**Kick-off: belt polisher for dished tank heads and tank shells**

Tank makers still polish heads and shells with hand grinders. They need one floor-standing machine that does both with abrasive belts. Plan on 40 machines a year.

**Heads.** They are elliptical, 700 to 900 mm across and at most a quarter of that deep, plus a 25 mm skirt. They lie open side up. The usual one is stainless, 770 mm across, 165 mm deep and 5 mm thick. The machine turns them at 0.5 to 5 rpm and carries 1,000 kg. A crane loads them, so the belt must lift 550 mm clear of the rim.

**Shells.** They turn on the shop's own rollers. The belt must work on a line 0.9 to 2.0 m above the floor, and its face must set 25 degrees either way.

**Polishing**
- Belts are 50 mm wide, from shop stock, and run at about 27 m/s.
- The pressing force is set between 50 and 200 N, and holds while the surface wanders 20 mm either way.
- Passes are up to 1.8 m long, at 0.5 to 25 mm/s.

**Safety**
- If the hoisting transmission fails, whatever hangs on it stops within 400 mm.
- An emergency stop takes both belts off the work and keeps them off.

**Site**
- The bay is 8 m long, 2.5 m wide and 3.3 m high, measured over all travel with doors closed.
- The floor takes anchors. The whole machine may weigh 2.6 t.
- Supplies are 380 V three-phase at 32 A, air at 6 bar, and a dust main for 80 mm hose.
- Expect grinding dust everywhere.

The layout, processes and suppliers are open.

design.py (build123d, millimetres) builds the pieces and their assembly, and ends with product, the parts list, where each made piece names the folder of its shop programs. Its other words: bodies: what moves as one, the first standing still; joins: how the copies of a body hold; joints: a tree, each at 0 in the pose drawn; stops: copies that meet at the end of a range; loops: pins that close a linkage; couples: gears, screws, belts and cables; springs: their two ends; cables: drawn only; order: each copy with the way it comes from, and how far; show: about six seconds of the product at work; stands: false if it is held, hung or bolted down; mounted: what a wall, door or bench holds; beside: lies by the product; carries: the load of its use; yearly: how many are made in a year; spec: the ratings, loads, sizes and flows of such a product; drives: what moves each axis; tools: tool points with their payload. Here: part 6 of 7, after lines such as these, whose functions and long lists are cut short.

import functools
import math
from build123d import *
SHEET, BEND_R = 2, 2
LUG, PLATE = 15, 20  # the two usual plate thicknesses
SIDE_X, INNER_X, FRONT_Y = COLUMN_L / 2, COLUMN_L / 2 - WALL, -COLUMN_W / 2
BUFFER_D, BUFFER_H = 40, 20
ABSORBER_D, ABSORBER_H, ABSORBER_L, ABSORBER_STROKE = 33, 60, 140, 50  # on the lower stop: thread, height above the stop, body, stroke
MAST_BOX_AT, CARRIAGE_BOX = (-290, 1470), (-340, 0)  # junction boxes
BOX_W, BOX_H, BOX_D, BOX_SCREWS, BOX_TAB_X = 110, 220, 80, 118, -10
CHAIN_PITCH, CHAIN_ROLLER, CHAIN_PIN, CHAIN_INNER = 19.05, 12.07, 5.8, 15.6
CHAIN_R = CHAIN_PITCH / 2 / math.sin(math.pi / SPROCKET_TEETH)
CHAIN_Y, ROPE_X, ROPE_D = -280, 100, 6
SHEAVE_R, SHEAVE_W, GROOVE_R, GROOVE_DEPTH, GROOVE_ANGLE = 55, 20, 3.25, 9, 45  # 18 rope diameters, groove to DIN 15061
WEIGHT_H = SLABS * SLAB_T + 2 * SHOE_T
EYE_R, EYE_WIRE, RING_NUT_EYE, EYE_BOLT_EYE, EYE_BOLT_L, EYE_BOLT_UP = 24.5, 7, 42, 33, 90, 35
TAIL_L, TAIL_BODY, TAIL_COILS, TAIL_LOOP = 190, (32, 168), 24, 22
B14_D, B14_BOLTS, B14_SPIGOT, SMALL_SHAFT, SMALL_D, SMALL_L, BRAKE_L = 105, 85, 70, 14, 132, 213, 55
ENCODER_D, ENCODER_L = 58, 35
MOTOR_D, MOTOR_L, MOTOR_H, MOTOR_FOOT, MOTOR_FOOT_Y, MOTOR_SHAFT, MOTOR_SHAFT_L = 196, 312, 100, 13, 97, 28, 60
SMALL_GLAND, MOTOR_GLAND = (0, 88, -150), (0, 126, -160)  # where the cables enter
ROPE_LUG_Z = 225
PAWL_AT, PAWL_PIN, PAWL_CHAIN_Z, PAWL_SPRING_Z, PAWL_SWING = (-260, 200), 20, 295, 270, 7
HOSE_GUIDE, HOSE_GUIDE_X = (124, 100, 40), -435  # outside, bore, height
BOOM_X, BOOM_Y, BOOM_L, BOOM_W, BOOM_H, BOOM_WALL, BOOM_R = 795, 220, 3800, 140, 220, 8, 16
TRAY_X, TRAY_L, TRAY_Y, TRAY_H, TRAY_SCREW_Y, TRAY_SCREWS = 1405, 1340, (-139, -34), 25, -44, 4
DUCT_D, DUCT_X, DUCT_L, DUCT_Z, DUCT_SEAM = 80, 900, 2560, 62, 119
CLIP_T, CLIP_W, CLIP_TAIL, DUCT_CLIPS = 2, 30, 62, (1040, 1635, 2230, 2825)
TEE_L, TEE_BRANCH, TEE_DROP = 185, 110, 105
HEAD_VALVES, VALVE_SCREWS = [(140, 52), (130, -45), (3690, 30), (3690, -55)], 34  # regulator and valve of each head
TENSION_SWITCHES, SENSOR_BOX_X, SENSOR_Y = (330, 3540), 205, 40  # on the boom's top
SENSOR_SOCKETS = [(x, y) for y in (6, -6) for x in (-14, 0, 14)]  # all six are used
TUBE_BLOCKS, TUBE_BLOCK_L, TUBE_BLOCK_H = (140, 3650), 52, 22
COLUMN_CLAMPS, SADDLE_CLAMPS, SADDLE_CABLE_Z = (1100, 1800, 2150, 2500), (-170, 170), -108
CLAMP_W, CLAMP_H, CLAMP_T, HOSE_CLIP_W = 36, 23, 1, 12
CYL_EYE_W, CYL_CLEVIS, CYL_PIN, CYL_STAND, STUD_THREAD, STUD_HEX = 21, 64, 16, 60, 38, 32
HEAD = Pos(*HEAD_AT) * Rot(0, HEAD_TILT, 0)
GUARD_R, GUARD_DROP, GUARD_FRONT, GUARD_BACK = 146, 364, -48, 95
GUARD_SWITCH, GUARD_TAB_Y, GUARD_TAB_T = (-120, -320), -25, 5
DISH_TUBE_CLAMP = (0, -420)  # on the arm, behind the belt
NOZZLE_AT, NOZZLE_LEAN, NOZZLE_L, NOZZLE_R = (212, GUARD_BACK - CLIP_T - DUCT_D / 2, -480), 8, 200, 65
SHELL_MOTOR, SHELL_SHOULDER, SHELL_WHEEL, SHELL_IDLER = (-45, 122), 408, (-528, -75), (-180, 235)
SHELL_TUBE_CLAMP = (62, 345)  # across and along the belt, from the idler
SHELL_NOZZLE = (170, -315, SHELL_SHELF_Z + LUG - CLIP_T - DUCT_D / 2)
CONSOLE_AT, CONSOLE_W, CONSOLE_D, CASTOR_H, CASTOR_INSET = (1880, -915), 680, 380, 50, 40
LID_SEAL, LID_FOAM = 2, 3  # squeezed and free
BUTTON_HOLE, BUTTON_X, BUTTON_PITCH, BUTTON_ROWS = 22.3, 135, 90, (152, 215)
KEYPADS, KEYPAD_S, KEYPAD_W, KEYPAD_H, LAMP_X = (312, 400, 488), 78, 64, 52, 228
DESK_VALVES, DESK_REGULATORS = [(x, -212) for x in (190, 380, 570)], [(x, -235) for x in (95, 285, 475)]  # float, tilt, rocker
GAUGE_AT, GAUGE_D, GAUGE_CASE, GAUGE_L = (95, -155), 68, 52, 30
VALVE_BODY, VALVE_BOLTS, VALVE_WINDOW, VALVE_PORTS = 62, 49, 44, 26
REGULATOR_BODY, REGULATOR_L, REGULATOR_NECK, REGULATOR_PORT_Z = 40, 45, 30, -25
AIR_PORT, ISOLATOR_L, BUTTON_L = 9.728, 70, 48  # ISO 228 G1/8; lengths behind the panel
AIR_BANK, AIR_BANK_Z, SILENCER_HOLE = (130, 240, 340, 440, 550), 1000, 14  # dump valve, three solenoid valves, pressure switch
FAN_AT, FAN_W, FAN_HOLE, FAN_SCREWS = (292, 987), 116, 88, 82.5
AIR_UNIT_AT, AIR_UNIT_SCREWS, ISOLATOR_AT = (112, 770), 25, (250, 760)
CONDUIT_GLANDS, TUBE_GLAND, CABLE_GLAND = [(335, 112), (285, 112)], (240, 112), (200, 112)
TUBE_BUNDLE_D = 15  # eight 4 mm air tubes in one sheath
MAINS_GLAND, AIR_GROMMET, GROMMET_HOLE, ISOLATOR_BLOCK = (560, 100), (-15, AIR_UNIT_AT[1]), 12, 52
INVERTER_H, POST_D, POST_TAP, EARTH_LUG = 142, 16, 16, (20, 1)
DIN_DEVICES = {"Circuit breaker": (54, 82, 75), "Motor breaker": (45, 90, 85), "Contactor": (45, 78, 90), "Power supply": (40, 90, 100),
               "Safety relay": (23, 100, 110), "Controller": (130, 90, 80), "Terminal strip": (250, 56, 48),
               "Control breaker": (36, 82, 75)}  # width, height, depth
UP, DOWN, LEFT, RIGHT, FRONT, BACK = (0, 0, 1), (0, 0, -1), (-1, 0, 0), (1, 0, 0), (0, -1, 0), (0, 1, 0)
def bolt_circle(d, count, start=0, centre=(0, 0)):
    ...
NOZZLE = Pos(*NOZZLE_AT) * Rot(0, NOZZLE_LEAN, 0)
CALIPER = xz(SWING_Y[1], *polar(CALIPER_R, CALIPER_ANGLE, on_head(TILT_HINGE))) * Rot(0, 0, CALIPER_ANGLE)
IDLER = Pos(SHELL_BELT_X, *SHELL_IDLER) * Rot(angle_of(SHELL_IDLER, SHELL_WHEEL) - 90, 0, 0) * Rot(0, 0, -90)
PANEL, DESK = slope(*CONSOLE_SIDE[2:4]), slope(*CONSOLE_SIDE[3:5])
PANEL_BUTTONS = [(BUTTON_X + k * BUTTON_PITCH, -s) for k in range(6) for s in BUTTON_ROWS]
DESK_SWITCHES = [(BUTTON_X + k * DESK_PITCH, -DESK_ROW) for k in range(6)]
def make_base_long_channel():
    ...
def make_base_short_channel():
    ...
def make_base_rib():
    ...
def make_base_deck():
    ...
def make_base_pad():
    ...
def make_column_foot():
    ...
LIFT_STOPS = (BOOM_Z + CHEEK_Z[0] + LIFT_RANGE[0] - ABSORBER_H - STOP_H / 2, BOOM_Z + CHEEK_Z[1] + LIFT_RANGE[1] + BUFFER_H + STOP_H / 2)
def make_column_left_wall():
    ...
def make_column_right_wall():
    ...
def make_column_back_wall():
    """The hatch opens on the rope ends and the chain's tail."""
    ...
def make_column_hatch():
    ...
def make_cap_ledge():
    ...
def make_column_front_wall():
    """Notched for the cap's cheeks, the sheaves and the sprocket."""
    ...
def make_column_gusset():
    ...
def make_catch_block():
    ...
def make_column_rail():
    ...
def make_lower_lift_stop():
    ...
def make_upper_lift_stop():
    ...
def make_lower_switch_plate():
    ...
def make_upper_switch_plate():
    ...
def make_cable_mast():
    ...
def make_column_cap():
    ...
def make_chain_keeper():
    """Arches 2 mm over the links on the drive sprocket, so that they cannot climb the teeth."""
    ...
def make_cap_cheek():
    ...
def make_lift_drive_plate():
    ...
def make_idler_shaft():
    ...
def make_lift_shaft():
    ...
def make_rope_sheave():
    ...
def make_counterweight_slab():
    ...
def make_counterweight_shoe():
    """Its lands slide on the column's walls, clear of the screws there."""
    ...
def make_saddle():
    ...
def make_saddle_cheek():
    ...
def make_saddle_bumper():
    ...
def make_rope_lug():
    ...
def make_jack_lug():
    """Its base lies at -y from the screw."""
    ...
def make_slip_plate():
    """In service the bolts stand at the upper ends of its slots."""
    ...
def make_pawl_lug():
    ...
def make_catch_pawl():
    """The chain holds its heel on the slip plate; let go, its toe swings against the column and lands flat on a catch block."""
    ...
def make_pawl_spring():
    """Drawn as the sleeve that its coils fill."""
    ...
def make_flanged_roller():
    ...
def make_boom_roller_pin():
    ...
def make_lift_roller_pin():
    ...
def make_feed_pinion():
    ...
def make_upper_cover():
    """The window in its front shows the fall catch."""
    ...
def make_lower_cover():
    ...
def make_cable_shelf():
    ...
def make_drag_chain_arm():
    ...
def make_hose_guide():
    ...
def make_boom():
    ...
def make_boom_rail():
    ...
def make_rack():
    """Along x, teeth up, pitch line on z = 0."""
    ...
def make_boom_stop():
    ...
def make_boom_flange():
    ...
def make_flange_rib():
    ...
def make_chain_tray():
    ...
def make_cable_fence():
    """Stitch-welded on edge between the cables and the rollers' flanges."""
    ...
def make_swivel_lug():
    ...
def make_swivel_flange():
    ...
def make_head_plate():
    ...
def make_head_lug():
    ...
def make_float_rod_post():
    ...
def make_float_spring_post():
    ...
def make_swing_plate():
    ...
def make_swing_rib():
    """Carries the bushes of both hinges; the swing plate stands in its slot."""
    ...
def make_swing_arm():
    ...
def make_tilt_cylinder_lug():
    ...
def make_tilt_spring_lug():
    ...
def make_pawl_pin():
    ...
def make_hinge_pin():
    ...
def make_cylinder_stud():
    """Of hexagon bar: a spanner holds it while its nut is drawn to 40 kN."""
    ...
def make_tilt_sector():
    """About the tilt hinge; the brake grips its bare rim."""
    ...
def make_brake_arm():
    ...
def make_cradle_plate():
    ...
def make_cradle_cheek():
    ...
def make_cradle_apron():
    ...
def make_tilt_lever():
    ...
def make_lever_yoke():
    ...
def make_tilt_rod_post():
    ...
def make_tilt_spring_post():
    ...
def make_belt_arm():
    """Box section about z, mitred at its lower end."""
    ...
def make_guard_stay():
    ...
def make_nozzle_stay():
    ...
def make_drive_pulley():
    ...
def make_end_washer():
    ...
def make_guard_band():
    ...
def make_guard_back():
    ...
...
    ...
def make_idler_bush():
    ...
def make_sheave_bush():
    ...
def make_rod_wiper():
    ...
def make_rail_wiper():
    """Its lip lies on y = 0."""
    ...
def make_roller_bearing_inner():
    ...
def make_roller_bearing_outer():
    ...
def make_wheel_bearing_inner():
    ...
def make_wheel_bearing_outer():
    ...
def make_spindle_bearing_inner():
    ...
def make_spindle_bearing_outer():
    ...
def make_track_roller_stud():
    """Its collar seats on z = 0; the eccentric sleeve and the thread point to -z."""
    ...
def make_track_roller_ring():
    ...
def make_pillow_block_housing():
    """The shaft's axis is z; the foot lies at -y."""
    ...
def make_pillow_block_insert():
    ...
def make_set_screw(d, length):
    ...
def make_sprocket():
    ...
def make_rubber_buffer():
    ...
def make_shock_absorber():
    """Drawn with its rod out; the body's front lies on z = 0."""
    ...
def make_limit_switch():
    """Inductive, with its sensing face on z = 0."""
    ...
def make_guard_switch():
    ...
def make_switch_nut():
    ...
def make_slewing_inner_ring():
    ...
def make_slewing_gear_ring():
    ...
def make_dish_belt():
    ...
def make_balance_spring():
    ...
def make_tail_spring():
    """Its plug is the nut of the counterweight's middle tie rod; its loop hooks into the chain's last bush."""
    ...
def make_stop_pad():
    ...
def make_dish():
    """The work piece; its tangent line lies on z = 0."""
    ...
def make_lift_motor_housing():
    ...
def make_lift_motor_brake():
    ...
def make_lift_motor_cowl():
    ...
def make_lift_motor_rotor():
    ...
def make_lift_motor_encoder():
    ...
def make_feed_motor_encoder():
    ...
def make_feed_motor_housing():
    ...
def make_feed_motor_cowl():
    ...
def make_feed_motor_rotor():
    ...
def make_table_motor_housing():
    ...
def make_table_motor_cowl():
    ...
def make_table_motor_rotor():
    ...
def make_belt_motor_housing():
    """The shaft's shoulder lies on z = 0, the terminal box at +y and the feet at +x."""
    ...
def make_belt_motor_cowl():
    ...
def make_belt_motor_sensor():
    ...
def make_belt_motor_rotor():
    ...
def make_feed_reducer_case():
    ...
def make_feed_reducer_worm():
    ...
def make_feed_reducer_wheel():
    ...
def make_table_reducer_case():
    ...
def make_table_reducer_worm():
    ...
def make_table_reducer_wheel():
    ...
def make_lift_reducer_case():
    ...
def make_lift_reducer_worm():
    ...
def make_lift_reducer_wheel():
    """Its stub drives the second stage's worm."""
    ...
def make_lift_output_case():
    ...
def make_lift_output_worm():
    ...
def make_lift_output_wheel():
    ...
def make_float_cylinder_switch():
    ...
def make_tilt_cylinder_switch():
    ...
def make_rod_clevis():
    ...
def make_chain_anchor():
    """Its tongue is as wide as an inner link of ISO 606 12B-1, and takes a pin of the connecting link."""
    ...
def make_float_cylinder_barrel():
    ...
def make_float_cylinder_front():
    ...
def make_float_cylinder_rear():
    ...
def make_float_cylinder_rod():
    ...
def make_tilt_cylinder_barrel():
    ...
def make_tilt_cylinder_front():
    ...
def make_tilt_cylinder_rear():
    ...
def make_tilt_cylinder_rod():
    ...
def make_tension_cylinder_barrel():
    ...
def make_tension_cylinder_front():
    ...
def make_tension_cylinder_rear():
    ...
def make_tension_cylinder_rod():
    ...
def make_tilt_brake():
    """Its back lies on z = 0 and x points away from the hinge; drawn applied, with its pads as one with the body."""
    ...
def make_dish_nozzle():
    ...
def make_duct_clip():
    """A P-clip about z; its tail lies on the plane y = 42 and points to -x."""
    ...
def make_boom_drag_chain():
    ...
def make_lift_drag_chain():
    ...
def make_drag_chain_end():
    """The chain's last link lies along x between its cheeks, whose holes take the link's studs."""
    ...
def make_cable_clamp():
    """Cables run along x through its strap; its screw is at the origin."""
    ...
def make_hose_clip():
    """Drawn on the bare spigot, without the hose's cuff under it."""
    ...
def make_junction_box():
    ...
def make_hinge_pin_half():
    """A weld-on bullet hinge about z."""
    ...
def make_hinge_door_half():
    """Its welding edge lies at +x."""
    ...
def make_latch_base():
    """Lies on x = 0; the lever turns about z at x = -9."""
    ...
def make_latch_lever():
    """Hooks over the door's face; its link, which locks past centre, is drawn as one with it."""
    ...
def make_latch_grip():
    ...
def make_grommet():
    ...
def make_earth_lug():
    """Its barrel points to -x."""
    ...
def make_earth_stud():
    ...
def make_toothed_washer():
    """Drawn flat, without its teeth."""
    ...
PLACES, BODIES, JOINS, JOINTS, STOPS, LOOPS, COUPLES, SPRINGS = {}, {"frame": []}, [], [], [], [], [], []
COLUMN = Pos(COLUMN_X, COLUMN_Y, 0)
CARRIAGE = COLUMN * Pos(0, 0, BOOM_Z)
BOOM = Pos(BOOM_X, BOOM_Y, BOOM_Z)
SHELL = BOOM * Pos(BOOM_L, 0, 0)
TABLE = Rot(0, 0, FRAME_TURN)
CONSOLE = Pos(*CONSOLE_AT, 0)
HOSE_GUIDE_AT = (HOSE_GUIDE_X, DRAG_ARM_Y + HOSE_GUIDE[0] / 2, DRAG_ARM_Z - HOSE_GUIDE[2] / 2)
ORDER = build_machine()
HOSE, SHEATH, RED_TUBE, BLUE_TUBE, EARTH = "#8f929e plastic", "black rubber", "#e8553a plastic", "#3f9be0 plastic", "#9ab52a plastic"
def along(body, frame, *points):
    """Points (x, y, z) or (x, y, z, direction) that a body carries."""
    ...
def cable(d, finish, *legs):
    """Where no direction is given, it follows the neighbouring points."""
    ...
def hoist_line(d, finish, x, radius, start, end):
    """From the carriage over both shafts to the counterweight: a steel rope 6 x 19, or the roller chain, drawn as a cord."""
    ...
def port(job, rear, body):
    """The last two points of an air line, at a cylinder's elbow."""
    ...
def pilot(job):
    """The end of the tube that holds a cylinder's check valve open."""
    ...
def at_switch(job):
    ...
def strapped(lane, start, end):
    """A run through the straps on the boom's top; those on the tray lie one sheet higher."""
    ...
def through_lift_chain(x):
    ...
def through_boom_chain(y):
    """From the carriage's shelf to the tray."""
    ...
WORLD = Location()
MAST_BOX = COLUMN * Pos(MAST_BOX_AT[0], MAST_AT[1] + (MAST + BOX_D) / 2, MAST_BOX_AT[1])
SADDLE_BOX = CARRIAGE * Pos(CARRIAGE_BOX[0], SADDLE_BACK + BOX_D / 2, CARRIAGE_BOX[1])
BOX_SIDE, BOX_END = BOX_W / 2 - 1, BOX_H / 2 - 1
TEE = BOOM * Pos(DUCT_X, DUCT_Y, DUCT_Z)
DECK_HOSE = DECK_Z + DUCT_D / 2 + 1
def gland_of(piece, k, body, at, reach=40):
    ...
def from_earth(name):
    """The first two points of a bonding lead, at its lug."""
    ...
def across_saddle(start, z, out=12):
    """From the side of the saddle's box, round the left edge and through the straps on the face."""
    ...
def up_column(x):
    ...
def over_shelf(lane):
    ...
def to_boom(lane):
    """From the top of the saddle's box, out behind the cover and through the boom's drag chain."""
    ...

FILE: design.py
def build_cables():
    hoses = [
        cable(DUCT_D, HOSE, along("belt unit", HEAD * NOZZLE, (0, NOZZLE_R + 40, NOZZLE_R, BACK)), along("belt unit", WORLD, (590, 300, 870)),
              along("boom", WORLD, (730, 320, 885), (860, 335, 1000), (1000, 350, 1170), (1040, 340, 1330), (1075, 338, 1565), (1110, 275, 1652), (1155, 185, 1657), (1230, 100, 1628), (1360, 85, 1565)),
              along("boom", TEE, (-TEE_L, 0, 0, RIGHT))),
        cable(DUCT_D, HOSE, along("boom", TEE, (-TEE_BRANCH, 0, -TEE_DROP, DOWN)),
              along("boom", WORLD, (1630, 60, 1350), (1735, 20, 1420)), along("carriage", WORLD, (1830, 15, 1540), (1875, 90, 1640), (1950, 250, 1675), (2050, 440, 1665)),
              along("carriage", CARRIAGE * Pos(*HOSE_GUIDE_AT), (0, 0, HOSE_GUIDE[2], DOWN), (0, 0, 0, DOWN)), along("carriage", WORLD, (2060, 455, 1200, DOWN)),
              along("frame", WORLD, (2060, 400, 400), (2135, 235, DECK_HOSE, (1, -0.7, 0)), (2435, 145, DECK_HOSE), (2785, -15, DECK_HOSE), (3380, -150, DECK_HOSE, RIGHT)),
              # It runs free through the guide; this bight pays out the 2.2 m that feed and lift draw, and ends at the shop's dust main
              along("frame", WORLD, *[(x, y, DUCT_D / 2 + 1) for x, y in ((3750, -130), (4500, 150), (4700, 400), (4450, 540), (3500, 150))])),
        cable(DUCT_D, HOSE, along("boom", TEE, (DUCT_L, 0, 0, RIGHT)), along("boom", WORLD, (4385, 85, 1400, DOWN), (4440, 70, 1210), (4590, 60, 1148)),
              along("swivel", WORLD, (4740, 50, 1215), (4765, 30, 1290)), along("swivel", SHELL, (SHELL_NOZZLE[0], SHELL_NOZZLE[1] - CLIP_W + 75, SHELL_NOZZLE[2], FRONT))),
    ]
    hoist = [hoist_line(CHAIN_ROLLER, "blackened steel", 0, CHAIN_R, PAWL_CHAIN_Z + CYL_CLEVIS, WEIGHT_H + TAIL_L + TAIL_LOOP / 2)]
    hoist += [hoist_line(ROPE_D, "zinc steel", x, SHEAVE_R, ROPE_LUG_Z + PLATE + EYE_BOLT_UP + EYE_BOLT_EYE + EYE_R + EYE_WIRE, WEIGHT_H + RING_NUT_EYE + EYE_R + EYE_WIRE) for x in (-ROPE_X, ROPE_X)]
    conduits = [cable(25, SHEATH, along("frame", CONSOLE, (60, y, z, LEFT), (-60, y, z, LEFT)),
                      along("frame", WORLD, (1495 + lane, -550 + lane, 95), (1450 + lane, -310, 100), (1540 + lane, -120, 108), (1780 + lane, 205, 108), (2080, 470 - lane, 170), (2187, 615 - lane, 520, UP),
                            (2187, 615 - lane, 1080, UP), (2205 - lane / 2, 690 - lane, 1210)), along("frame", MAST_BOX, (x, 0, -BOX_END - 70, UP), (x, 0, -BOX_END, UP)))
                for lane, x, (y, z) in zip((45, 5), (26, -26), CONDUIT_GLANDS)]
    table = cable(12, SHEATH, along("frame", CONSOLE, (60, *CABLE_GLAND, LEFT), (-40, *CABLE_GLAND, LEFT)),
                  along("frame", WORLD, (1670, -680, 7, LEFT), (1350, -665, 7), (975, -645, 7), (600, -705, 7), (270, -690, 7), (-110, -680, 7, LEFT), (-400, -665, 7, LEFT), (-500, -650, 55),
                        (-535, -597, 92, BACK), (-535, -535, 45), (-510, -450, 25), (-470, -385, 65)),
                  gland_of("Table motor housing", 0, "frame", SMALL_GLAND))
    table_switch = cable(5, SHEATH, along("frame", PLACES["Limit switch"][4], (0, 0, -60, DOWN)),
                         along("frame", TABLE, (530, 200, 70), (470, 40, 86), (440, -40, 86), (40, -440, 86), (-40, -455, 86)), along("frame", WORLD, (-400, -500, 25), (-500, -450, 45), (-475, -385, 70)),
                         gland_of("Table motor housing", 0, "frame", SMALL_GLAND))
    lift_motor = cable(12, SHEATH, along("frame", MAST_BOX, (35, 15, BOX_END, UP)), along("frame", COLUMN, (-190, 215, 1670)), up_column(-9),
                       along("frame", COLUMN, (120, 225, 2610), (400, 235, 2620), (582, 219, 2700)), gland_of("Lift motor housing", 0, "frame", SMALL_GLAND))
    down_column = along("frame", COLUMN, *[(10, 11 - FRONT_Y, COLUMN_CLAMPS[0] + z, DOWN) for z in (60, -40)])
    lift_switches = [cable(5, SHEATH, along("frame", MAST_BOX, (40, BOX_D / 2, 60 * side, BACK)), along("frame", COLUMN, (-200, 220, MAST_BOX_AT[1] + 90 * side), (-130, 205, MAST_BOX_AT[1] + 190 * side)), run,
                           along("frame", COLUMN, (200, 205, z + 30 * side), (330, 90, z - 20 * side)), gland_of("Limit switch", k, "frame", (0, 0, -60), 30))
                     for k, z, side, run in zip((2, 3), (LIFT_STOPS[0] + ABSORBER_H - BUFFER_H, LIFT_STOPS[1]), (-1, 1), (down_column, up_column(11)))]
    encoders = [cable(6, SHEATH, along("frame", MAST_BOX, (10, 20, BOX_END, UP)), along("frame", COLUMN, (-180, 230, 1650)), up_column(3),
                      along("frame", COLUMN, (120, 225, 2590), (560, 220, 2600), (730, 150, 2680)), gland_of("Lift motor encoder", 0, "frame", (0, 0, -SMALL_L - BRAKE_L - ENCODER_L))),
                cable(6, SHEATH, across_saddle(-30, -2, 8), along("carriage", CARRIAGE, (480, -215, -112), (680, -170, -85)), gland_of("Feed motor encoder", 0, "carriage", (0, 0, -SMALL_L - ENCODER_L), 25))]
    trunks = [cable(d, SHEATH, along("frame", MAST_BOX, (2 * lane + 6, -5, BOX_END, UP), (lane + 5, -52, 175, FRONT)), through_lift_chain(lane),
                    along("carriage", SADDLE_BOX, (62 + lane, 72, 125, UP), (58 + 1.5 * lane, 28, 172, FRONT), (54 + 2 * lane, -12, BOX_END, DOWN))) for d, lane in ((16, -7), (8, -20))]  # power, signals
    feed_motor = cable(10, SHEATH, across_saddle(-60, 8), along("carriage", CARRIAGE, (470, -205, -100), (620, -110, -105), (650, -67, -55, UP)),
                       gland_of("Feed motor housing", 0, "carriage", SMALL_GLAND, 60))
    feed_switches = [cable(5, SHEATH, along("carriage", SADDLE_BOX, (BOX_SIDE, 10, 10, RIGHT), (90, 35, 35)), gland_of("Limit switch", 0, "carriage", (0, 0, -60), 20)),
                     cable(5, SHEATH, across_saddle(-90, -10), along("carriage", CARRIAGE, (405, -212, -124, BACK), (400, -85, -126), (300, -75, -20), (265, -85, 72)),
                           gland_of("Limit switch", 1, "carriage", (0, 0, -60), 20))]
    dish_motor = cable(14, SHEATH, to_boom(-3), along("boom", BOOM, (TRAY_X + 40, -78, 124)), strapped("motor", TRAY_X - 80, 260),
                       along("boom", BOOM, (190, -66, 120, LEFT), (120, -66, 122, LEFT), (60, -10, 155), (30, 130, 165), (-90, 155, 200)),
                       along("swing plate", WORLD, (590, 385, 1650), (530, 390, 1520)), gland_of("Belt motor housing", 0, "belt unit", MOTOR_GLAND, 70))
    shell_motor = cable(14, SHEATH, to_boom(-18), along("boom", BOOM, (1830, -118, 128), (1790, -90, 128)), strapped("motor", 1850, 3540),
                        along("boom", SHELL, (-190, -66, 121, RIGHT), (-125, -60, 130), (-92, 0, 145), (-90, 110, 142), (-70, 195, 105), (15, 205, 85, RIGHT)),
                        along("rocker", SHELL, (75, 150, 110), (150, SHELL_MOTOR[0] + MOTOR_GLAND[1], SHELL_MOTOR[1], RIGHT)), gland_of("Belt motor housing", 1, "rocker", MOTOR_GLAND, 15))
    half, level = TUBE_BLOCK_L / 2, BOOM_H / 2 + 12
    sockets = [along("boom", BOOM, (SENSOR_BOX_X + x, SENSOR_Y + y, BOOM_H / 2 + TUBE_BLOCK_H, UP)) for x, y in SENSOR_SOCKETS]
    to_head = [along("boom", BOOM, (150, 75 + 5 * k, 165), (40, 145 + 5 * k, 150), (-90, 175 + 5 * k, 205)) for k in range(3)]
    sensors = [cable(6, SHEATH, to_boom(7.5), along("boom", BOOM, (TRAY_X + 40, -72, 131)), strapped("sensors", TRAY_X - 80, 260), along("boom", BOOM, (180, -25, 145), (150, 22, 138)),
                     along("boom", BOOM, (SENSOR_BOX_X - half, SENSOR_Y, level, RIGHT))),
               cable(4, SHEATH, sockets[0], to_head[0], along("swing plate", WORLD, (600, 260, 1770), (520, 190, 1775)), at_switch("Float")),
               cable(4, SHEATH, sockets[1], to_head[1], along("swing plate", WORLD, (610, 330, 1650)), at_switch("Tilt")),
               cable(4, SHEATH, sockets[2], to_head[2], along("swing plate", WORLD, (600, 420, 1600)), along("belt unit", HEAD, (120, 400, -150), (-30, 220, -300), (-95, 155, -318)),
                     along("belt unit", HEAD, (GUARD_SWITCH[0], GUARD_BACK + 25, GUARD_SWITCH[1], FRONT)), gland_of("Guard switch", 0, "belt unit", (0, 0, -60), 20)),
               cable(4, SHEATH, sockets[3], along("boom", BOOM, (170, 45, 185), (140, 95, 190), (30, 165, 175), (-90, 195, 225)), along("swing plate", WORLD, (600, 440, 1590)),
                     along("belt unit", HEAD, (90, 490, 50)), gland_of("Belt motor sensor", 0, "belt unit", (0, 0, -MOTOR_L - ENCODER_L))),
               cable(4, SHEATH, sockets[5], along("boom", BOOM, (241, SENSOR_Y - 3, 154, RIGHT), (TENSION_SWITCHES[0] - half, SENSOR_Y + 6, level, RIGHT))),
               cable(4, SHEATH, sockets[4], along("boom", BOOM, (230, 0, 148), (255, -36, 136)), strapped("far sensor", 290, 3460),
                     along("boom", BOOM, (3485, -15, 137), (3490, 22, 135), (TENSION_SWITCHES[1] - half, SENSOR_Y, level, RIGHT)))]
    bonds = [cable(4, EARTH, from_earth("column"), along("frame", MAST_BOX, (45, -42, -185), (48, -25, -BOX_END, UP))),
             cable(4, EARTH, from_earth("carriage"), along("carriage", SADDLE_BOX, (62, -5, -132), (42, 5, -BOX_END, UP))),
             cable(4, EARTH, from_earth("boom"), along("boom", BOOM, (30, 110, 145), (-90, 168, 195)), along("swing plate", WORLD, (590, 398, 1650), (530, 403, 1520)),
                   gland_of("Belt motor housing", 0, "belt unit", MOTOR_GLAND, 70)),
             cable(4, EARTH, from_earth("table"), along("frame", WORLD, (-400, -545, 8), (-490, -450, 20), (-465, -385, 60)), gland_of("Table motor housing", 0, "frame", SMALL_GLAND))]
    return [*hoses, *hoist, *conduits, table, table_switch, lift_motor, *lift_switches, *encoders, *trunks, feed_motor, *feed_switches, dish_motor, shell_motor, *sensors, *bonds]


def routed(d, finish, *corners):
    """Inside the console: straight runs, with a bend of three diameters at each corner."""
    corners, points = [Vector(corner) for corner in corners], []
    for k, (a, b) in enumerate(zip(corners, corners[1:]), 1):
        way, bend = (b - a).normalized(), min(3 * d, (b - a).length / 2)
        for at in (a + way * bend * (k > 1), b - way * bend * (k < len(corners) - 1)):
            if not points or (at - Vector(points[-1][:3])).length > 1:
                points.append((*at, way))
    return cable(d, finish, along("frame", CONSOLE, *points))


def behind(face, at, depth, lead=30):
    """Two corners: a lead's last bend, and its end on a device in one of the lids."""
    return [(face * Pos(*at, LID_SEAL + SHEET - depth - back)).position for back in (lead, 0)]


def from_block(end, k):
    """The start of a tube at one of the connectors on the boom."""
    x, y, z = TUBE_BLOCKS[end] + 12 * (k // 2) - 18, TRAY_SCREW_Y + 12 * (k % 2) - 6, BOOM_H / 2 + TUBE_BLOCK_H
    return along("boom", BOOM, (x, y, z, UP))


def bank_port(k, across=0, drop=50):
    """Two corners: a port under one of the devices on the console's back, and below it."""
    x, y, z = AIR_BANK[k] + across, CONSOLE_D - SHEET - 14, AIR_BANK_Z - (20 if k < 4 else 12)
    return [(x, y, z), (x, y, AIR_BANK_Z - drop)]


def regulator_port(k, side):
    x, y = DESK_REGULATORS[k]
    return [(DESK * Pos(x + side * (REGULATOR_BODY / 2 + out), y + up, LID_SEAL + REGULATOR_PORT_Z - down)).position for out, up, down in ((0, 0, 0), (20, 0, 0), (20, 45, 25))]


def valve_port(k, port):
    """Ports: 0 supply, 1 to the rod side, 2 to the cap side."""
    return behind(DESK, bolt_circle(VALVE_PORTS, 3, 180, DESK_VALVES[k])[port], 0, 45)[::-1]


def build_console_air():
    (unit_y, unit_z), (gland_y, gland_z), level = AIR_UNIT_AT, TUBE_GLAND, AIR_BANK_Z - 830
    down = [(30, 120, 740), (30, 120, 260), (110, gland_y, 200), (110, gland_y, gland_z), (60, gland_y, gland_z)]
    main, low_main = bank_port(0, 12), bank_port(0, 12, level)
    lines = [cable(10, "#6d7f8c plastic", along("frame", CONSOLE, (-24, unit_y + 22, unit_z, BACK)),
                   along("frame", WORLD, (1856, -745, 730, DOWN), (1858, -775, 570), (1858, -860, 415), (1900, -945, 360), (2110, -962, 250), (2130, -950, 90, DOWN), (2170, -870, 6, BACK), (2250, -560, 6))),
             routed(8, BLUE_TUBE, (-24, unit_y - 92, unit_z), (-24, *AIR_GROMMET), (AIR_BANK[0] - 12, *AIR_GROMMET), *bank_port(0, -12, AIR_BANK_Z - unit_z)[::-1]),
             routed(4, RED_TUBE, *low_main, *down), *[routed(4, BLUE_TUBE, *main, *bank_port(k, -14)[::-1]) for k in range(1, 5)],
             routed(4, BLUE_TUBE, *regulator_port(0, 1), *behind(DESK, GAUGE_AT, GAUGE_L))]
    for k, (x, _) in enumerate(DESK_VALVES):
        outlet, lane = bank_port(k + 1, 14, level), (x, 60 + 10 * k, 740)
        if k == 1:  # the tilt's solenoid feeds its regulator and frees the brake
            runs = [outlet + regulator_port(k, -1)[::-1], [*valve_port(k, 1), lane, *down]]
        else:  # the others pass the hand valve's air to the rod side, or at rest the full supply, which lifts the head
            runs = [low_main + regulator_port(k, -1)[::-1], valve_port(k, 1) + bank_port(k + 1, 0, level)[::-1]]
        runs += [regulator_port(k, 1) + valve_port(k, 0)[::-1], outlet + down]
        lines += [*[routed(4, BLUE_TUBE, *run) for run in runs], routed(4, RED_TUBE, *valve_port(k, 2), lane, *down)]
    return lines


def behind_belt(body, frame, clamp, lane):
    """A tension cylinder's tube in the strap that holds it clear of the abrasive belt."""
    x, z = clamp
    return along(body, frame, *[(x + edge, GUARD_BACK - CLAMP_H / 2, z + lane - 5, LEFT) for edge in (18, 8)])


def build_air_lines():
    (gland_y, gland_z), (near, far), half = TUBE_GLAND, TUBE_BLOCKS, TUBE_BLOCK_L / 2
    lines = [
        cable(TUBE_BUNDLE_D, SHEATH, along("frame", CONSOLE, (60, gland_y, gland_z, LEFT), (-40, gland_y, gland_z, LEFT)),
              along("frame", WORLD, (1720, -620, 22), (1580, -440, 8), (1570, -250, 52), (1650, -110, 103, (1, 1.4, 0)), (1880, 205, 103), (2090, 500, 104, (1, 1.4, 0)), (2163, 592, 260, UP),
                    (2163, 592, 1540, UP), (2210, 600, 1605)), through_lift_chain(16), over_shelf(18), through_boom_chain(18),
              along("boom", BOOM, (TRAY_X + 120, -62, 124)), strapped("air", TRAY_X - 80, 260), along("boom", BOOM, (near + half, TRAY_SCREW_Y + 5, 124, LEFT))),
        cable(10, SHEATH, along("boom", BOOM, (near + half, TRAY_SCREW_Y - 6, 126, RIGHT)), strapped("far air", 260, far - 110),  # three tubes
              along("boom", BOOM, (far - half, TRAY_SCREW_Y, 124, RIGHT))),
        cable(4, BLUE_TUBE, from_block(0, 5), along("boom", BOOM, (105, 0, 160), (50, 135, 172), (-40, 165, 150)), along("swing plate", WORLD, (735, 385, 1450), (800, 380, 1200)),
              along("swing plate", CALIPER, (30, 85, 65, FRONT), (30, 50, 65, FRONT))),
        cable(4, BLUE_TUBE, from_block(0, 6), along("boom", BOOM, (110, -5, 176), (55, 105, 186), (-30, 126, 232)), along("swing plate", WORLD, (680, 290, 1753), (600, 210, 1782), (560, 160, 1790)), pilot("Float")),
        cable(4, BLUE_TUBE, from_block(1, 5), along("boom", SHELL, (-130, 15, 166), (-105, 155, 138), (-55, 235, 75), (15, 240, 40, RIGHT)), along("swivel", SHELL, (90, 300, 10), (160, 295, 15)), pilot("Rocker")),
    ]
    for end, side in ((0, -1), (1, 1)):  # each head's regulator and tension valve, and the switch that watches the belt's tension
        (x0, z0), (x1, z1), x = *HEAD_VALVES[2 * end:2 * end + 2], TENSION_SWITCHES[end]
        lines += [cable(8, SHEATH, from_block(end, 4), along("boom", BOOM, (x0 - 40, -80, 175), (x0 - 70 + 15 * side, -93, 110, DOWN), (x0 - 20, -93, z0, RIGHT))),
                  cable(8, RED_TUBE, along("boom", BOOM, (x0, -93, z0 - 18, DOWN), (x0 + 45, -100, z1 + 35), (x1 + 26, -90, z1, LEFT))),
                  cable(4, RED_TUBE, along("boom", BOOM, (x1 + 12, -85, z1 + 16, UP), (x0 + 48, -80, z0, UP), (x0 + 48, -78, 120, UP), (x0 + 48, -20, 152, BACK), (x + side * (half + 25), SENSOR_Y, 126),
                                           (x + side * half, SENSOR_Y, 124, (-side, 0, 0))))]
    (x1, z1), (x2, z2) = HEAD_VALVES[1::2]
    for rear, colour, lane in ((0, BLUE_TUBE, 0), (1, RED_TUBE, 10)):
        behind_head = along("boom", BOOM, (105, -10, 168), (55, 115 + lane, 180), (-30, 135 + lane, 225))
        lines += [
            cable(8, BLUE_TUBE if rear else SHEATH, along("boom", BOOM, (x1 - lane, -90, z1 - 16, DOWN), (50, -120, -140 + lane)),
                  along("belt unit", HEAD, (260, 80, -60 + lane), (170, 80 + 3 * lane, -380)), behind_belt("belt unit", HEAD, DISH_TUBE_CLAMP, lane),
                  along("belt unit", HEAD, (-28, 55, -450 + 1.5 * lane), (25 * (1 - rear), -50, -540), *[(22, -50, -635, DOWN)] * (1 - rear)),
                  port("dish", rear, "belt unit")),
            cable(8, colour, from_block(0, rear), behind_head, along("swing plate", WORLD, (680, 300, 1745), (605 - 12 * lane, 215, 1772), (578 - 16 * lane, 165, 1776 - lane)),
                  port("Float", rear, "float barrel")),
            cable(8, colour, from_block(0, 2 + rear), behind_head, along("swing plate", WORLD, (672, 335, 1692), (560 + 11 * lane, 285, 1640)), port("Tilt", rear, "tilt barrel")),
            cable(8, colour, from_block(1, 1 + 2 * rear), along("boom", SHELL, (-145, 15, 158), (-115, 150, 125), (-60, 215 + lane, 65), (15, 220 + lane, 30, RIGHT)),
                  along("swivel", SHELL, (80, 285, -5 - 8 * lane), (150, 295, -12 - 12 * lane)), port("Rocker", rear, "rocker barrel")),
            cable(8, SHEATH, along("boom", BOOM, (x2 + lane, -90, z2 - 16, DOWN)), along("boom", SHELL, (-80, -105, -135 + lane), (0, -135, -160 - lane)),  # behind the belt, which comes off past them
                  along("swivel", SHELL, (70, -140, -170 - lane), (170, -115, -150 - lane), (300, -190, -110 - lane)), along("rocker", SHELL, (355 + lane, -300, -70 - lane)),
                  behind_belt("rocker", SHELL * IDLER, SHELL_TUBE_CLAMP, lane),
                  along("rocker", SHELL * IDLER, (36, 48, 340 + lane, (-0.2, -1, 0)), (26 - 16 * rear, -12, 340 + lane, (-0.2, -1, 0)), *[(22, -47, 305, DOWN)] * (1 - rear)),
                  port("shell", rear, "rocker")),
        ]
    return lines


WIRE_LANES, RISERS = (165, 295, 440, 650), (68, 600)  # heights between the rows of devices; left riser for power, right for control
POWER, CONTROL = (6, "black plastic"), (4, "#2a4fa0 plastic")  # three phases, or three control cores, to a sleeve


def terminal(name, side, across=0):
    """Two corners: on top of a device (side 1) or under it (-1), and in the nearest lane."""
    piece, number = name.rsplit("-", 1)
    x, y, z = (CONSOLE.inverse() * PLACES[piece][int(number) - 1]).position
    _, high, deep = DIN_DEVICES.get(piece, (0, INVERTER_H, 180))
    z += side * high / 2
    lane = min((lane for lane in WIRE_LANES if side * (lane - z) > 0), key=lambda lane: abs(lane - z))
    return [(x + across, y - 0.45 * deep, height) for height in (z, lane)]


def wire(kind, start, end):
    (_, y0, z0), (_, y1, z1) = start[1], end[1]
    riser = RISERS[kind is CONTROL]
    return routed(*kind, *start, *[(riser, y0, z0), (riser, y1, z1)] * (z0 != z1), *end[::-1])


def build_wiring():
    top, under = (functools.partial(terminal, side=side) for side in (1, -1))
    (x, z), (switch_y, switch_z), switch_x, strip = MAINS_GLAND, ISOLATOR_AT, CONSOLE_W - ISOLATOR_L, "Terminal strip-1"
    wires = [routed(13, SHEATH, (x + 500, CONSOLE_D + 110, 7), (x, CONSOLE_D + 110, 7), (x, CONSOLE_D + 110, z), (x, 200, z), (switch_x + 20, 200, z + 80), (switch_x + 20, 200, 560),
                    (switch_x + 20, switch_y, 660), (switch_x + 20, switch_y, switch_z - ISOLATOR_BLOCK / 2)),
             routed(*POWER, (switch_x, switch_y, switch_z + 18), (420, switch_y, switch_z + 18), (420, switch_y, WIRE_LANES[2]), *top("Contactor-1")[::-1])]
    power = [(under("Contactor-1"), under("Contactor-2")), (top("Contactor-2"), top("Motor breaker-2", across=6)), (top("Motor breaker-2", across=-6), top("Motor breaker-1", across=6)),
             (top("Motor breaker-1", across=-6), top("Circuit breaker-1")), (under("Motor breaker-1"), under("Contactor-3")), (under("Motor breaker-2"), under("Contactor-4")),
             (under("Circuit breaker-1", across=18), under("Contactor-5")), (top("Contactor-1", across=12), top("Control breaker-1")), (under("Control breaker-1"), top("Power supply-1")),
             (under("Motor breaker-1", across=10), top("Contactor-6")), (under("Contactor-6"), under(strip, across=60))]
    control = [(under("Power supply-1", across=8), under("Safety relay-1")), (under("Power supply-1", across=-8), top("Controller-1", across=55)),
               (top("Safety relay-1", across=-6), top("Contactor-1", across=-12)), (top("Safety relay-1"), top("Contactor-2", across=12)), (top("Controller-1", across=-58), top(strip, across=110)),
               (top("Controller-1", across=60), top("Contactor-6", across=-12)), (under("Safety relay-1", across=8), top("Controller-1", across=50)),  # reversing coil; "stopped" signal
               (under("Safety relay-1", across=-8), under("Contactor-1", across=16)), (top("Contactor-1", across=18), top("Contactor-2", across=-16))]  # mirror contacts in the reset loop
    for k in range(3):
        inverter, contactor = f"Inverter-{k + 1}", f"Contactor-{k + 3}"
        power += [(under("Circuit breaker-1", across=6 - 12 * k), under(inverter, across=-25)), (under(inverter), top(strip, across=20 * k - 110)), (top(contactor), top(strip, across=20 * k - 50))]
        control += [(top("Controller-1", across=8 * k - 12), under(contactor, across=16 * k - 1 - 15 * (k > 1))), (top("Controller-1", across=8 * k - 48), under(inverter, across=25))]
        wires.append(routed(5, "grey plastic", *top(inverter), *behind(PANEL, (KEYPADS[k], -KEYPAD_S), 18)))
    wires += [wire(POWER, *ends) for ends in power] + [wire(CONTROL, *ends) for ends in control]
    for k, (y, z) in enumerate([*CONDUIT_GLANDS, CABLE_GLAND]):
        start = under(strip, across=50 * k - 90)[0]
        wires.append(routed(12, SHEATH, start, (*start[:2], z), (100, y, z), (60, y, z)))
    for k, (name, *way) in enumerate((("plate",), ("console", (340, 335, 110)), ("door", (75, 60, 270), (85, 150, 170), (230, 290, 135)))):
        wires.append(cable(4, EARTH, from_earth(name), along("frame", CONSOLE, *way, (*under(strip, across=110 - 12 * k)[0], UP))))
    for k, x in enumerate(AIR_BANK):  # the safety relay works the dump valve, the PLC the other three, and it reads the pressure switch
        start = top("Controller-1", across=-26 + 3 * k) + [(RISERS[1], 300, WIRE_LANES[1])] if k else top("Safety relay-1", across=9) + [(RISERS[1], 300, WIRE_LANES[2])]
        z = AIR_BANK_Z + 40 * (k < 4)
        wires.append(routed(*CONTROL, *start, (RISERS[1], 300 + 4 * k, z), (x, 300 + 4 * k, z), (x, CONSOLE_D - SHEET - (28 if k < 4 else 24), z)))
    for device, across in (("Safety relay-1", 3), ("Contactor-2", 18)):  # the reset button's two leads
        start = top(device, across=across)[0]
        wires.append(routed(*CONTROL, start, (*start[:2], WIRE_LANES[2]), (520 + across, 290, WIRE_LANES[2]), (520 + across, 290, 850), (BUTTON_X, 290, 850), *behind(PANEL, PANEL_BUTTONS[0], BUTTON_L, 20)))
    wires += [routed(*CONTROL, top("Power supply-1", across=12)[0], (533, 307, 700), (14, FAN_AT[0], 700), (14, FAN_AT[0], FAN_AT[1] - 46)),
              wire(CONTROL, under("Safety relay-1", across=4), top(strip, across=100)),  # guard switch
              routed(*CONTROL, top("Safety relay-1", across=6)[0], (562, 302, 790), (DESK_SWITCHES[0][0], 200, 790), *behind(DESK, DESK_SWITCHES[0], BUTTON_L))]
    buttons = [(DESK, at) for at in DESK_SWITCHES[1:]] + [(PANEL, at) for at in [*PANEL_BUTTONS[1:], (LAMP_X, -KEYPAD_S)]]
    for k, (face, at) in enumerate(buttons):
        x, y = RISERS[1] - 16 + 4 * (k % 3), 266 + 4 * (k // 3)
        wires.append(routed(*CONTROL, *top("Controller-1", across=12 + 2 * k), (x, y, WIRE_LANES[1]), (x, y, 810), (at[0] - 30, y, 810), *behind(face, at, BUTTON_L, 20)))
    return wires


CABLES = build_cables() + build_console_air() + build_air_lines() + build_wiring()


def copies(name, piece):
    return [place * piece for place in PLACES[name]]


def names_of(*pieces):
    return [f"{piece}-{k + 1}" for piece in pieces for k in range(len(PLACES[piece]))]


def drive(joint, fixed, moving, rated, peak, speed, **more):
    return {"joint": joint, "by": [fixed, moving], "rated": rated, "peak": peak, "speed": speed, **more}


if __name__ == "__main__":
    assembly = Compound(children=[
        *copies("Base long channel", make_base_long_channel()),  # Base long channel
        *copies("Base short channel", make_base_short_channel()),  # Base short channel
        *copies("Base rib", make_base_rib()),  # Base rib
        *copies("Base deck", make_base_deck()),  # Base deck
        *copies("Base pad", make_base_pad()),  # Base pad
        *copies("Cable mast", make_cable_mast()),  # Cable mast
        *copies("Earth stud", make_earth_stud()),  # Earth stud
        *copies("Earth lug", make_earth_lug()),  # Earth lug
        *copies("Toothed washer", make_toothed_washer()),  # Toothed washer
        *copies("Nut M6", make_nut(6)),  # Nut M6
        *copies("Drag chain end", make_drag_chain_end()),  # Drag chain end
        *copies("Sunk screw M5x10", make_sunk_screw(5, 10)),  # Sunk screw M5x10
        *copies("Column foot", make_column_foot()),  # Column foot
        *copies("Column left wall", make_column_left_wall()),  # Column left wall
        *copies("Column back wall", make_column_back_wall()),  # Column back wall
        *copies("Column front wall", make_column_front_wall()),  # Column front wall
        *copies("Column right wall", make_column_right_wall()),  # Column right wall
        *copies("Column gusset", make_column_gusset()),  # Column gusset
        *copies("Catch block", make_catch_block()),  # Catch block
        *copies("Cap ledge", make_cap_ledge()),  # Cap ledge
        *copies("Cable clamp", make_cable_clamp()),  # Cable clamp
        *copies("Button screw M5x8", make_button_screw(5, 8)),  # Button screw M5x8
        *copies("Column rail", make_column_rail()),  # Column rail
        *copies("Sunk screw M8x30", make_sunk_screw(8, 30)),  # Sunk screw M8x30
        *copies("Washer M20", make_washer(20)),  # Washer M20
        *copies("Hex bolt M20x45", make_hex_bolt(20, 45)),  # Hex bolt M20x45
        *copies("Junction box", make_junction_box()),  # Junction box
        *copies("Saddle", make_saddle()),  # Saddle
        *copies("Saddle cheek", make_saddle_cheek()),  # Saddle cheek
        *copies("Saddle bumper", make_saddle_bumper()),  # Saddle bumper
        *copies("Rope lug", make_rope_lug()),  # Rope lug
        *copies("Jack lug", make_jack_lug()),  # Jack lug
        *copies("Drag chain arm", make_drag_chain_arm()),  # Drag chain arm
        *copies("Hose guide", make_hose_guide()),  # Hose guide
        *copies("Slip plate", make_slip_plate()),  # Slip plate
        *copies("Pawl lug", make_pawl_lug()),  # Pawl lug
        *copies("Pawl spring", make_pawl_spring()),  # Pawl spring
        *copies("Catch pawl", make_catch_pawl()),  # Catch pawl
        *copies("Pawl pin", make_pawl_pin()),  # Pawl pin
        *copies("Shaft circlip 20", make_shaft_circlip(20)),  # Shaft circlip 20
        *copies("Chain anchor", make_chain_anchor()),  # Chain anchor
        *copies("Clevis pin", make_clevis_pin()),  # Clevis pin
        *copies("Shaft circlip 16", make_shaft_circlip(16)),  # Shaft circlip 16
        *copies("Slip liner", make_slip_liner()),  # Slip liner
        *copies("Disc spring pack", make_disc_spring_pack()),  # Disc spring pack
        *copies("Hex bolt M12x40", make_hex_bolt(12, 40)),  # Hex bolt M12x40
        *copies("Nut M16", make_nut(16)),  # Nut M16
        *copies("Eye bolt", make_eye_bolt()),  # Eye bolt
        *copies("Lock nut M16", make_lock_nut(16)),  # Lock nut M16
        *copies("Flanged roller", make_flanged_roller()),  # Flanged roller
        *copies("Roller bearing inner", make_roller_bearing_inner()),  # Roller bearing inner
        *copies("Roller bearing outer", make_roller_bearing_outer()),  # Roller bearing outer
        *copies("Bore circlip 52", make_bore_circlip(52)),  # Bore circlip 52
        *copies("Lift roller pin", make_lift_roller_pin()),  # Lift roller pin
        *copies("Shaft circlip 25", make_shaft_circlip(25)),  # Shaft circlip 25
        *copies("Washer M16", make_washer(16)),  # Washer M16
        *copies("Hex bolt M16x45", make_hex_bolt(16, 45)),  # Hex bolt M16x45
        *copies("Nut M12", make_nut(12)),  # Nut M12
        *copies("Hex bolt M12x50", make_hex_bolt(12, 50)),  # Hex bolt M12x50
        *copies("Boom roller pin", make_boom_roller_pin()),  # Boom roller pin
        *copies("Track roller stud", make_track_roller_stud()),  # Track roller stud
        *copies("Track roller ring", make_track_roller_ring()),  # Track roller ring
        *copies("Rod nut", make_rod_nut()),  # Rod nut
        *copies("Limit switch", make_limit_switch()),  # Limit switch
        *copies("Switch nut", make_switch_nut()),  # Switch nut
        *copies("Feed reducer case", make_feed_reducer_case()),  # Feed reducer case
        *copies("Feed reducer worm", make_feed_reducer_worm()),  # Feed reducer worm
        *copies("Feed reducer wheel", make_feed_reducer_wheel()),  # Feed reducer wheel
        *copies("Feed motor housing", make_feed_motor_housing()),  # Feed motor housing
        *copies("Feed motor cowl", make_feed_motor_cowl()),  # Feed motor cowl
        *copies("Feed motor encoder", make_feed_motor_encoder()),  # Feed motor encoder
        *copies("Feed motor rotor", make_feed_motor_rotor()),  # Feed motor rotor
        *copies("Hex bolt M6x20", make_hex_bolt(6, 20)),  # Hex bolt M6x20
        *copies("Cap screw M8x120", make_cap_screw(8, 120)),  # Cap screw M8x120
        *copies("Feed pinion", make_feed_pinion()),  # Feed pinion
        *copies("Button screw M5x12", make_button_screw(5, 12)),  # Button screw M5x12
        *copies("Lower lift stop", make_lower_lift_stop()),  # Lower lift stop
        *copies("Shock absorber", make_shock_absorber()),  # Shock absorber
        *copies("Lower switch plate", make_lower_switch_plate()),  # Lower switch plate
        *copies("Upper lift stop", make_upper_lift_stop()),  # Upper lift stop
        *copies("Rubber buffer", make_rubber_buffer()),  # Rubber buffer
        *copies("Upper switch plate", make_upper_switch_plate()),  # Upper switch plate
        *copies("Cap screw M10x65", make_cap_screw(10, 65)),  # Cap screw M10x65
        *copies("Counterweight slab", make_counterweight_slab()),  # Counterweight slab
        *copies("Counterweight shoe", make_counterweight_shoe()),  # Counterweight shoe
        *copies("Tie rod", make_tie_rod()),  # Tie rod
        *copies("Ring nut", make_ring_nut()),  # Ring nut
        *copies("Tail spring", make_tail_spring()),  # Tail spring
        *copies("Column cap", make_column_cap()),  # Column cap
        *copies("Cap cheek", make_cap_cheek()),  # Cap cheek
        *copies("Lift drive plate", make_lift_drive_plate()),  # Lift drive plate
        *copies("Idler bush", make_idler_bush()),  # Idler bush
        *copies("Sprocket", make_sprocket()),  # Sprocket
        *copies("Shaft collar", make_shaft_collar()),  # Shaft collar
        *copies("Rope sheave", make_rope_sheave()),  # Rope sheave
        *copies("Sheave bush", make_sheave_bush()),  # Sheave bush

        *copies("Idler shaft", make_idler_shaft()),  # Idler shaft
        *copies("Shaft circlip 30", make_shaft_circlip(30)),  # Shaft circlip 30
        *copies("Set screw M8x12", make_set_screw(8, 12)),  # Set screw M8x12
        *copies("Lift shaft", make_lift_shaft()),  # Lift shaft
        *copies("Sprocket key", make_sprocket_key()),  # Sprocket key
        *copies("Pillow block housing", make_pillow_block_housing()),  # Pillow block housing
        *copies("Pillow block insert", make_pillow_block_insert()),  # Pillow block insert
        *copies("Set screw M6x6", make_set_screw(6, 6)),  # Set screw M6x6
        *copies("Reducer key", make_reducer_key()),  # Reducer key
        *copies("Washer M14", make_washer(14)),  # Washer M14
        *copies("Hex bolt M14x35", make_hex_bolt(14, 35)),  # Hex bolt M14x35
        *copies("Chain keeper", make_chain_keeper()),  # Chain keeper
        *copies("Cap screw M8x35", make_cap_screw(8, 35)),  # Cap screw M8x35
        *copies("Washer M12", make_washer(12)),  # Washer M12
        *copies("Lift reducer case", make_lift_reducer_case()),  # Lift reducer case
        *copies("Lift reducer worm", make_lift_reducer_worm()),  # Lift reducer worm
        *copies("Lift reducer wheel", make_lift_reducer_wheel()),  # Lift reducer wheel
        *copies("Lift motor housing", make_lift_motor_housing()),  # Lift motor housing
        *copies("Lift motor cowl", make_lift_motor_cowl()),  # Lift motor cowl
        *copies("Lift motor brake", make_lift_motor_brake()),  # Lift motor brake
        *copies("Lift motor encoder", make_lift_motor_encoder()),  # Lift motor encoder
        *copies("Lift motor rotor", make_lift_motor_rotor()),  # Lift motor rotor
        *copies("Lift output case", make_lift_output_case()),  # Lift output case
        *copies("Lift output worm", make_lift_output_worm()),  # Lift output worm
        *copies("Lift output wheel", make_lift_output_wheel()),  # Lift output wheel
        *copies("Cap screw M10x130", make_cap_screw(10, 130)),  # Cap screw M10x130
        *copies("Column hatch", make_column_hatch()),  # Column hatch
        *copies("Button screw M6x12", make_button_screw(6, 12)),  # Button screw M6x12
        *copies("Boom", make_boom()),  # Boom
        *copies("Boom flange", make_boom_flange()),  # Boom flange
        *copies("Flange rib", make_flange_rib()),  # Flange rib
        *copies("Swivel flange", make_swivel_flange()),  # Swivel flange
        *copies("Cable fence", make_cable_fence()),  # Cable fence
        *copies("Swivel lug", make_swivel_lug()),  # Swivel lug
        *copies("Boom rail", make_boom_rail()),  # Boom rail
        *copies("Rack", make_rack()),  # Rack
        *copies("Sunk screw M8x40", make_sunk_screw(8, 40)),  # Sunk screw M8x40
        *copies("Boom stop", make_boom_stop()),  # Boom stop
        *copies("Chain tray", make_chain_tray()),  # Chain tray
        *copies("Sunk screw M5x12", make_sunk_screw(5, 12)),  # Sunk screw M5x12
        *copies("Nut M5", make_nut(5)),  # Nut M5
        *copies("Upper cover", make_upper_cover()),  # Upper cover
        *copies("Cable shelf", make_cable_shelf()),  # Cable shelf
        *copies("Rail wiper", make_rail_wiper()),  # Rail wiper
        *copies("Lower cover", make_lower_cover()),  # Lower cover
        *copies("Boom drag chain", make_boom_drag_chain()),  # Boom drag chain
        *copies("Lift drag chain", make_lift_drag_chain()),  # Lift drag chain
        *copies("Frame cross member", make_frame_cross_member()),  # Frame cross member
        *copies("Frame half member", make_frame_half_member()),  # Frame half member
        *copies("Frame channel", make_frame_channel()),  # Frame channel
        *copies("Table drive plate", make_table_drive_plate()),  # Table drive plate
        *copies("Pedestal", make_pedestal()),  # Pedestal
        *copies("Ring seat", make_ring_seat()),  # Ring seat
        *copies("Table switch bracket", make_table_switch_bracket()),  # Table switch bracket
        *copies("Table reducer case", make_table_reducer_case()),  # Table reducer case
        *copies("Table reducer worm", make_table_reducer_worm()),  # Table reducer worm
        *copies("Table reducer wheel", make_table_reducer_wheel()),  # Table reducer wheel
        *copies("Table motor housing", make_table_motor_housing()),  # Table motor housing
        *copies("Table motor cowl", make_table_motor_cowl()),  # Table motor cowl
        *copies("Table motor rotor", make_table_motor_rotor()),  # Table motor rotor
        *copies("Table pinion", make_table_pinion()),  # Table pinion
        *copies("Slewing inner ring", make_slewing_inner_ring()),  # Slewing inner ring
        *copies("Slewing gear ring", make_slewing_gear_ring()),  # Slewing gear ring
        *copies("Cap screw M12x40", make_cap_screw(12, 40)),  # Cap screw M12x40
        *copies("Table disc", make_table_disc()),  # Table disc
        *copies("Disc hub", make_disc_hub()),  # Disc hub
        *copies("Disc rim", make_disc_rim()),  # Disc rim
        *copies("Disc rib", make_disc_rib()),  # Disc rib
        *copies("Left arm channel", make_left_arm_channel()),  # Left arm channel
        *copies("Right arm channel", make_right_arm_channel()),  # Right arm channel
        *copies("Arm end", make_arm_end()),  # Arm end
        *copies("Arm end cap", make_arm_end_cap()),  # Arm end cap
        *copies("Button screw M6x16", make_button_screw(6, 16)),  # Button screw M6x16
        *copies("Stop slide", make_stop_slide()),  # Stop slide
        *copies("Stop post", make_stop_post()),  # Stop post
        *copies("Stop strip", make_stop_strip()),  # Stop strip
        *copies("Stop heel", make_stop_heel()),  # Stop heel
        *copies("Stop pad", make_stop_pad()),  # Stop pad
        *copies("Hex bolt M8x30", make_hex_bolt(8, 30)),  # Hex bolt M8x30
        *copies("Hex bolt M10x25", make_hex_bolt(10, 25)),  # Hex bolt M10x25
        *copies("Hex bolt M12x45", make_hex_bolt(12, 45)),  # Hex bolt M12x45
        *copies("Dish", make_dish()),  # Dish
        *copies("Head plate", make_head_plate()),  # Head plate
        *copies("Head lug", make_head_lug()),  # Head lug
        *copies("Float rod post", make_float_rod_post()),  # Float rod post
        *copies("Float spring post", make_float_spring_post()),  # Float spring post
        *copies("Swing plate", make_swing_plate()),  # Swing plate
        *copies("Swing rib", make_swing_rib()),  # Swing rib
        *copies("Hinge bush", make_hinge_bush()),  # Hinge bush
        *copies("Swing arm", make_swing_arm()),  # Swing arm
        *copies("Tilt cylinder lug", make_tilt_cylinder_lug()),  # Tilt cylinder lug
        *copies("Tilt spring lug", make_tilt_spring_lug()),  # Tilt spring lug
        *copies("Brake arm", make_brake_arm()),  # Brake arm
        *copies("Cradle plate", make_cradle_plate()),  # Cradle plate
        *copies("Belt arm", make_belt_arm()),  # Belt arm
        *copies("Cradle cheek", make_cradle_cheek()),  # Cradle cheek
        *copies("Tilt sector", make_tilt_sector()),  # Tilt sector
        *copies("Cradle apron", make_cradle_apron()),  # Cradle apron
        *copies("Tilt lever", make_tilt_lever()),  # Tilt lever
        *copies("Lever yoke", make_lever_yoke()),  # Lever yoke
        *copies("Tilt rod post", make_tilt_rod_post()),  # Tilt rod post
        *copies("Tilt spring post", make_tilt_spring_post()),  # Tilt spring post
        *copies("Guard stay", make_guard_stay()),  # Guard stay
        *copies("Nozzle stay", make_nozzle_stay()),  # Nozzle stay
        *copies("Belt motor housing", make_belt_motor_housing()),  # Belt motor housing
        *copies("Belt motor cowl", make_belt_motor_cowl()),  # Belt motor cowl
        *copies("Belt motor sensor", make_belt_motor_sensor()),  # Belt motor sensor
        *copies("Belt motor rotor", make_belt_motor_rotor()),  # Belt motor rotor
        *copies("Lock nut M10", make_lock_nut(10)),  # Lock nut M10
        *copies("Washer M10", make_washer(10)),  # Washer M10
        *copies("Hex bolt M10x45", make_hex_bolt(10, 45)),  # Hex bolt M10x45
        *copies("Guard back", make_guard_back()),  # Guard back
        *copies("Guard band", make_guard_band()),  # Guard band
        *copies("Guard ear", make_guard_ear()),  # Guard ear
        *copies("Guard switch tab", make_guard_switch_tab()),  # Guard switch tab
        *copies("Guard door", make_guard_door()),  # Guard door
        *copies("Hinge pin half", make_hinge_pin_half()),  # Hinge pin half
        *copies("Hinge door half", make_hinge_door_half()),  # Hinge door half
        *copies("Guard switch", make_guard_switch()),  # Guard switch
        *copies("Grommet", make_grommet()),  # Grommet
        *copies("Hex bolt M8x12", make_hex_bolt(8, 12)),  # Hex bolt M8x12
        *copies("Drive pulley", make_drive_pulley()),  # Drive pulley
        *copies("End washer", make_end_washer()),  # End washer
        *copies("Wedge washer", make_wedge_washer()),  # Wedge washer
        *copies("Tensioner shelf", make_tensioner_shelf()),  # Tensioner shelf
        *copies("Tensioner back", make_tensioner_back()),  # Tensioner back
        *copies("Guide shelf", make_guide_shelf()),  # Guide shelf
        *copies("Guide bush", make_guide_bush()),  # Guide bush
        *copies("Rod wiper", make_rod_wiper()),  # Rod wiper
        *copies("Hex bolt M8x20", make_hex_bolt(8, 20)),  # Hex bolt M8x20
        *copies("Tension cylinder barrel", make_tension_cylinder_barrel()),  # Tension cylinder barrel
        *copies("Tension cylinder front", make_tension_cylinder_front()),  # Tension cylinder front
        *copies("Tension cylinder rear", make_tension_cylinder_rear()),  # Tension cylinder rear
        *copies("Tension cylinder rod", make_tension_cylinder_rod()),  # Tension cylinder rod
        *copies("Fork crown", make_fork_crown()),  # Fork crown
        *copies("Fork front leg", make_fork_front_leg()),  # Fork front leg
        *copies("Fork rear leg", make_fork_rear_leg()),  # Fork rear leg
        *copies("Tracking lug", make_tracking_lug()),  # Tracking lug
        *copies("Guide rod", make_guide_rod()),  # Guide rod
        *copies("Hex bolt M6x50", make_hex_bolt(6, 50)),  # Hex bolt M6x50
        *copies("Wheel hub", make_wheel_hub()),  # Wheel hub
        *copies("Wheel tyre", make_wheel_tyre()),  # Wheel tyre
        *copies("Wheel bearing inner", make_wheel_bearing_inner()),  # Wheel bearing inner
        *copies("Wheel bearing outer", make_wheel_bearing_outer()),  # Wheel bearing outer
        *copies("Bore circlip 47", make_bore_circlip(47)),  # Bore circlip 47
        *copies("Wheel axle", make_wheel_axle()),  # Wheel axle
        *copies("Axle sleeve", make_axle_sleeve()),  # Axle sleeve
        *copies("Tracking block", make_tracking_block()),  # Tracking block
        *copies("Lock nut M12", make_lock_nut(12)),  # Lock nut M12
        *copies("Dish belt", make_dish_belt()),  # Dish belt
        *copies("Latch base", make_latch_base()),  # Latch base
        *copies("Latch lever", make_latch_lever()),  # Latch lever
        *copies("Latch grip", make_latch_grip()),  # Latch grip
        *copies("Dish nozzle", make_dish_nozzle()),  # Dish nozzle
        *copies("Duct clip", make_duct_clip()),  # Duct clip
        *copies("Hose clip", make_hose_clip()),  # Hose clip
        *copies("Hinge pin", make_hinge_pin()),  # Hinge pin
        *copies("Tilt brake", make_tilt_brake()),  # Tilt brake
        *copies("Hex bolt M10x35", make_hex_bolt(10, 35)),  # Hex bolt M10x35
        *copies("Balance spring", make_balance_spring()),  # Balance spring
        *copies("Nut M10", make_nut(10)),  # Nut M10
        *copies("Cylinder stud", make_cylinder_stud()),  # Cylinder stud
        *copies("Float cylinder barrel", make_float_cylinder_barrel()),  # Float cylinder barrel
        *copies("Float cylinder front", make_float_cylinder_front()),  # Float cylinder front
        *copies("Float cylinder rear", make_float_cylinder_rear()),  # Float cylinder rear
        *copies("Float cylinder switch", make_float_cylinder_switch()),  # Float cylinder switch
        *copies("Float cylinder rod", make_float_cylinder_rod()),  # Float cylinder rod
        *copies("Rod clevis", make_rod_clevis()),  # Rod clevis
        *copies("Clip pin", make_clip_pin()),  # Clip pin
        *copies("Tilt cylinder barrel", make_tilt_cylinder_barrel()),  # Tilt cylinder barrel
        *copies("Tilt cylinder front", make_tilt_cylinder_front()),  # Tilt cylinder front
        *copies("Tilt cylinder rear", make_tilt_cylinder_rear()),  # Tilt cylinder rear
        *copies("Tilt cylinder switch", make_tilt_cylinder_switch()),  # Tilt cylinder switch
        *copies("Tilt cylinder rod", make_tilt_cylinder_rod()),  # Tilt cylinder rod
        *copies("Hex bolt M16x40", make_hex_bolt(16, 40)),  # Hex bolt M16x40
        *copies("Swivel disc", make_swivel_disc()),  # Swivel disc
        *copies("Swivel pilot", make_swivel_pilot()),  # Swivel pilot
        *copies("Shell shelf", make_shell_shelf()),  # Shell shelf
        *copies("Shelf rib", make_shelf_rib()),  # Shelf rib
        *copies("Shelf outrigger", make_shelf_outrigger()),  # Shelf outrigger
        *copies("Shell nozzle stay", make_shell_nozzle_stay()),  # Shell nozzle stay
        *copies("Shelf lug", make_shelf_lug()),  # Shelf lug
        *copies("Swivel dowel", make_swivel_dowel()),  # Swivel dowel
        *copies("Rocker plate", make_rocker_plate()),  # Rocker plate
        *copies("Rocker lug", make_rocker_lug()),  # Rocker lug
        *copies("Rocker cheek", make_rocker_cheek()),  # Rocker cheek
        *copies("Rocker lever", make_rocker_lever()),  # Rocker lever
        *copies("Motor jack lug", make_jack_lug()),  # Motor jack lug
        *copies("Hex bolt M12x90", make_hex_bolt(12, 90)),  # Hex bolt M12x90
        *copies("Shell arm", make_shell_arm()),  # Shell arm
        *copies("Cap screw M8x30", make_cap_screw(8, 30)),  # Cap screw M8x30
        *copies("Spindle housing", make_spindle_housing()),  # Spindle housing
        *copies("Spindle bearing inner", make_spindle_bearing_inner()),  # Spindle bearing inner
        *copies("Spindle bearing outer", make_spindle_bearing_outer()),  # Spindle bearing outer
        *copies("Spindle spacer", make_spindle_spacer()),  # Spindle spacer
        *copies("Bore circlip 62", make_bore_circlip(62)),  # Bore circlip 62
        *copies("Shell spindle", make_shell_spindle()),  # Shell spindle
        *copies("Key", make_key()),  # Key
        *copies("Shell wheel hub", make_shell_wheel_hub()),  # Shell wheel hub
        *copies("Shell wheel tyre", make_shell_wheel_tyre()),  # Shell wheel tyre
        *copies("Cap screw M8x25", make_cap_screw(8, 25)),  # Cap screw M8x25
        *copies("Vee pulley", make_vee_pulley()),  # Vee pulley
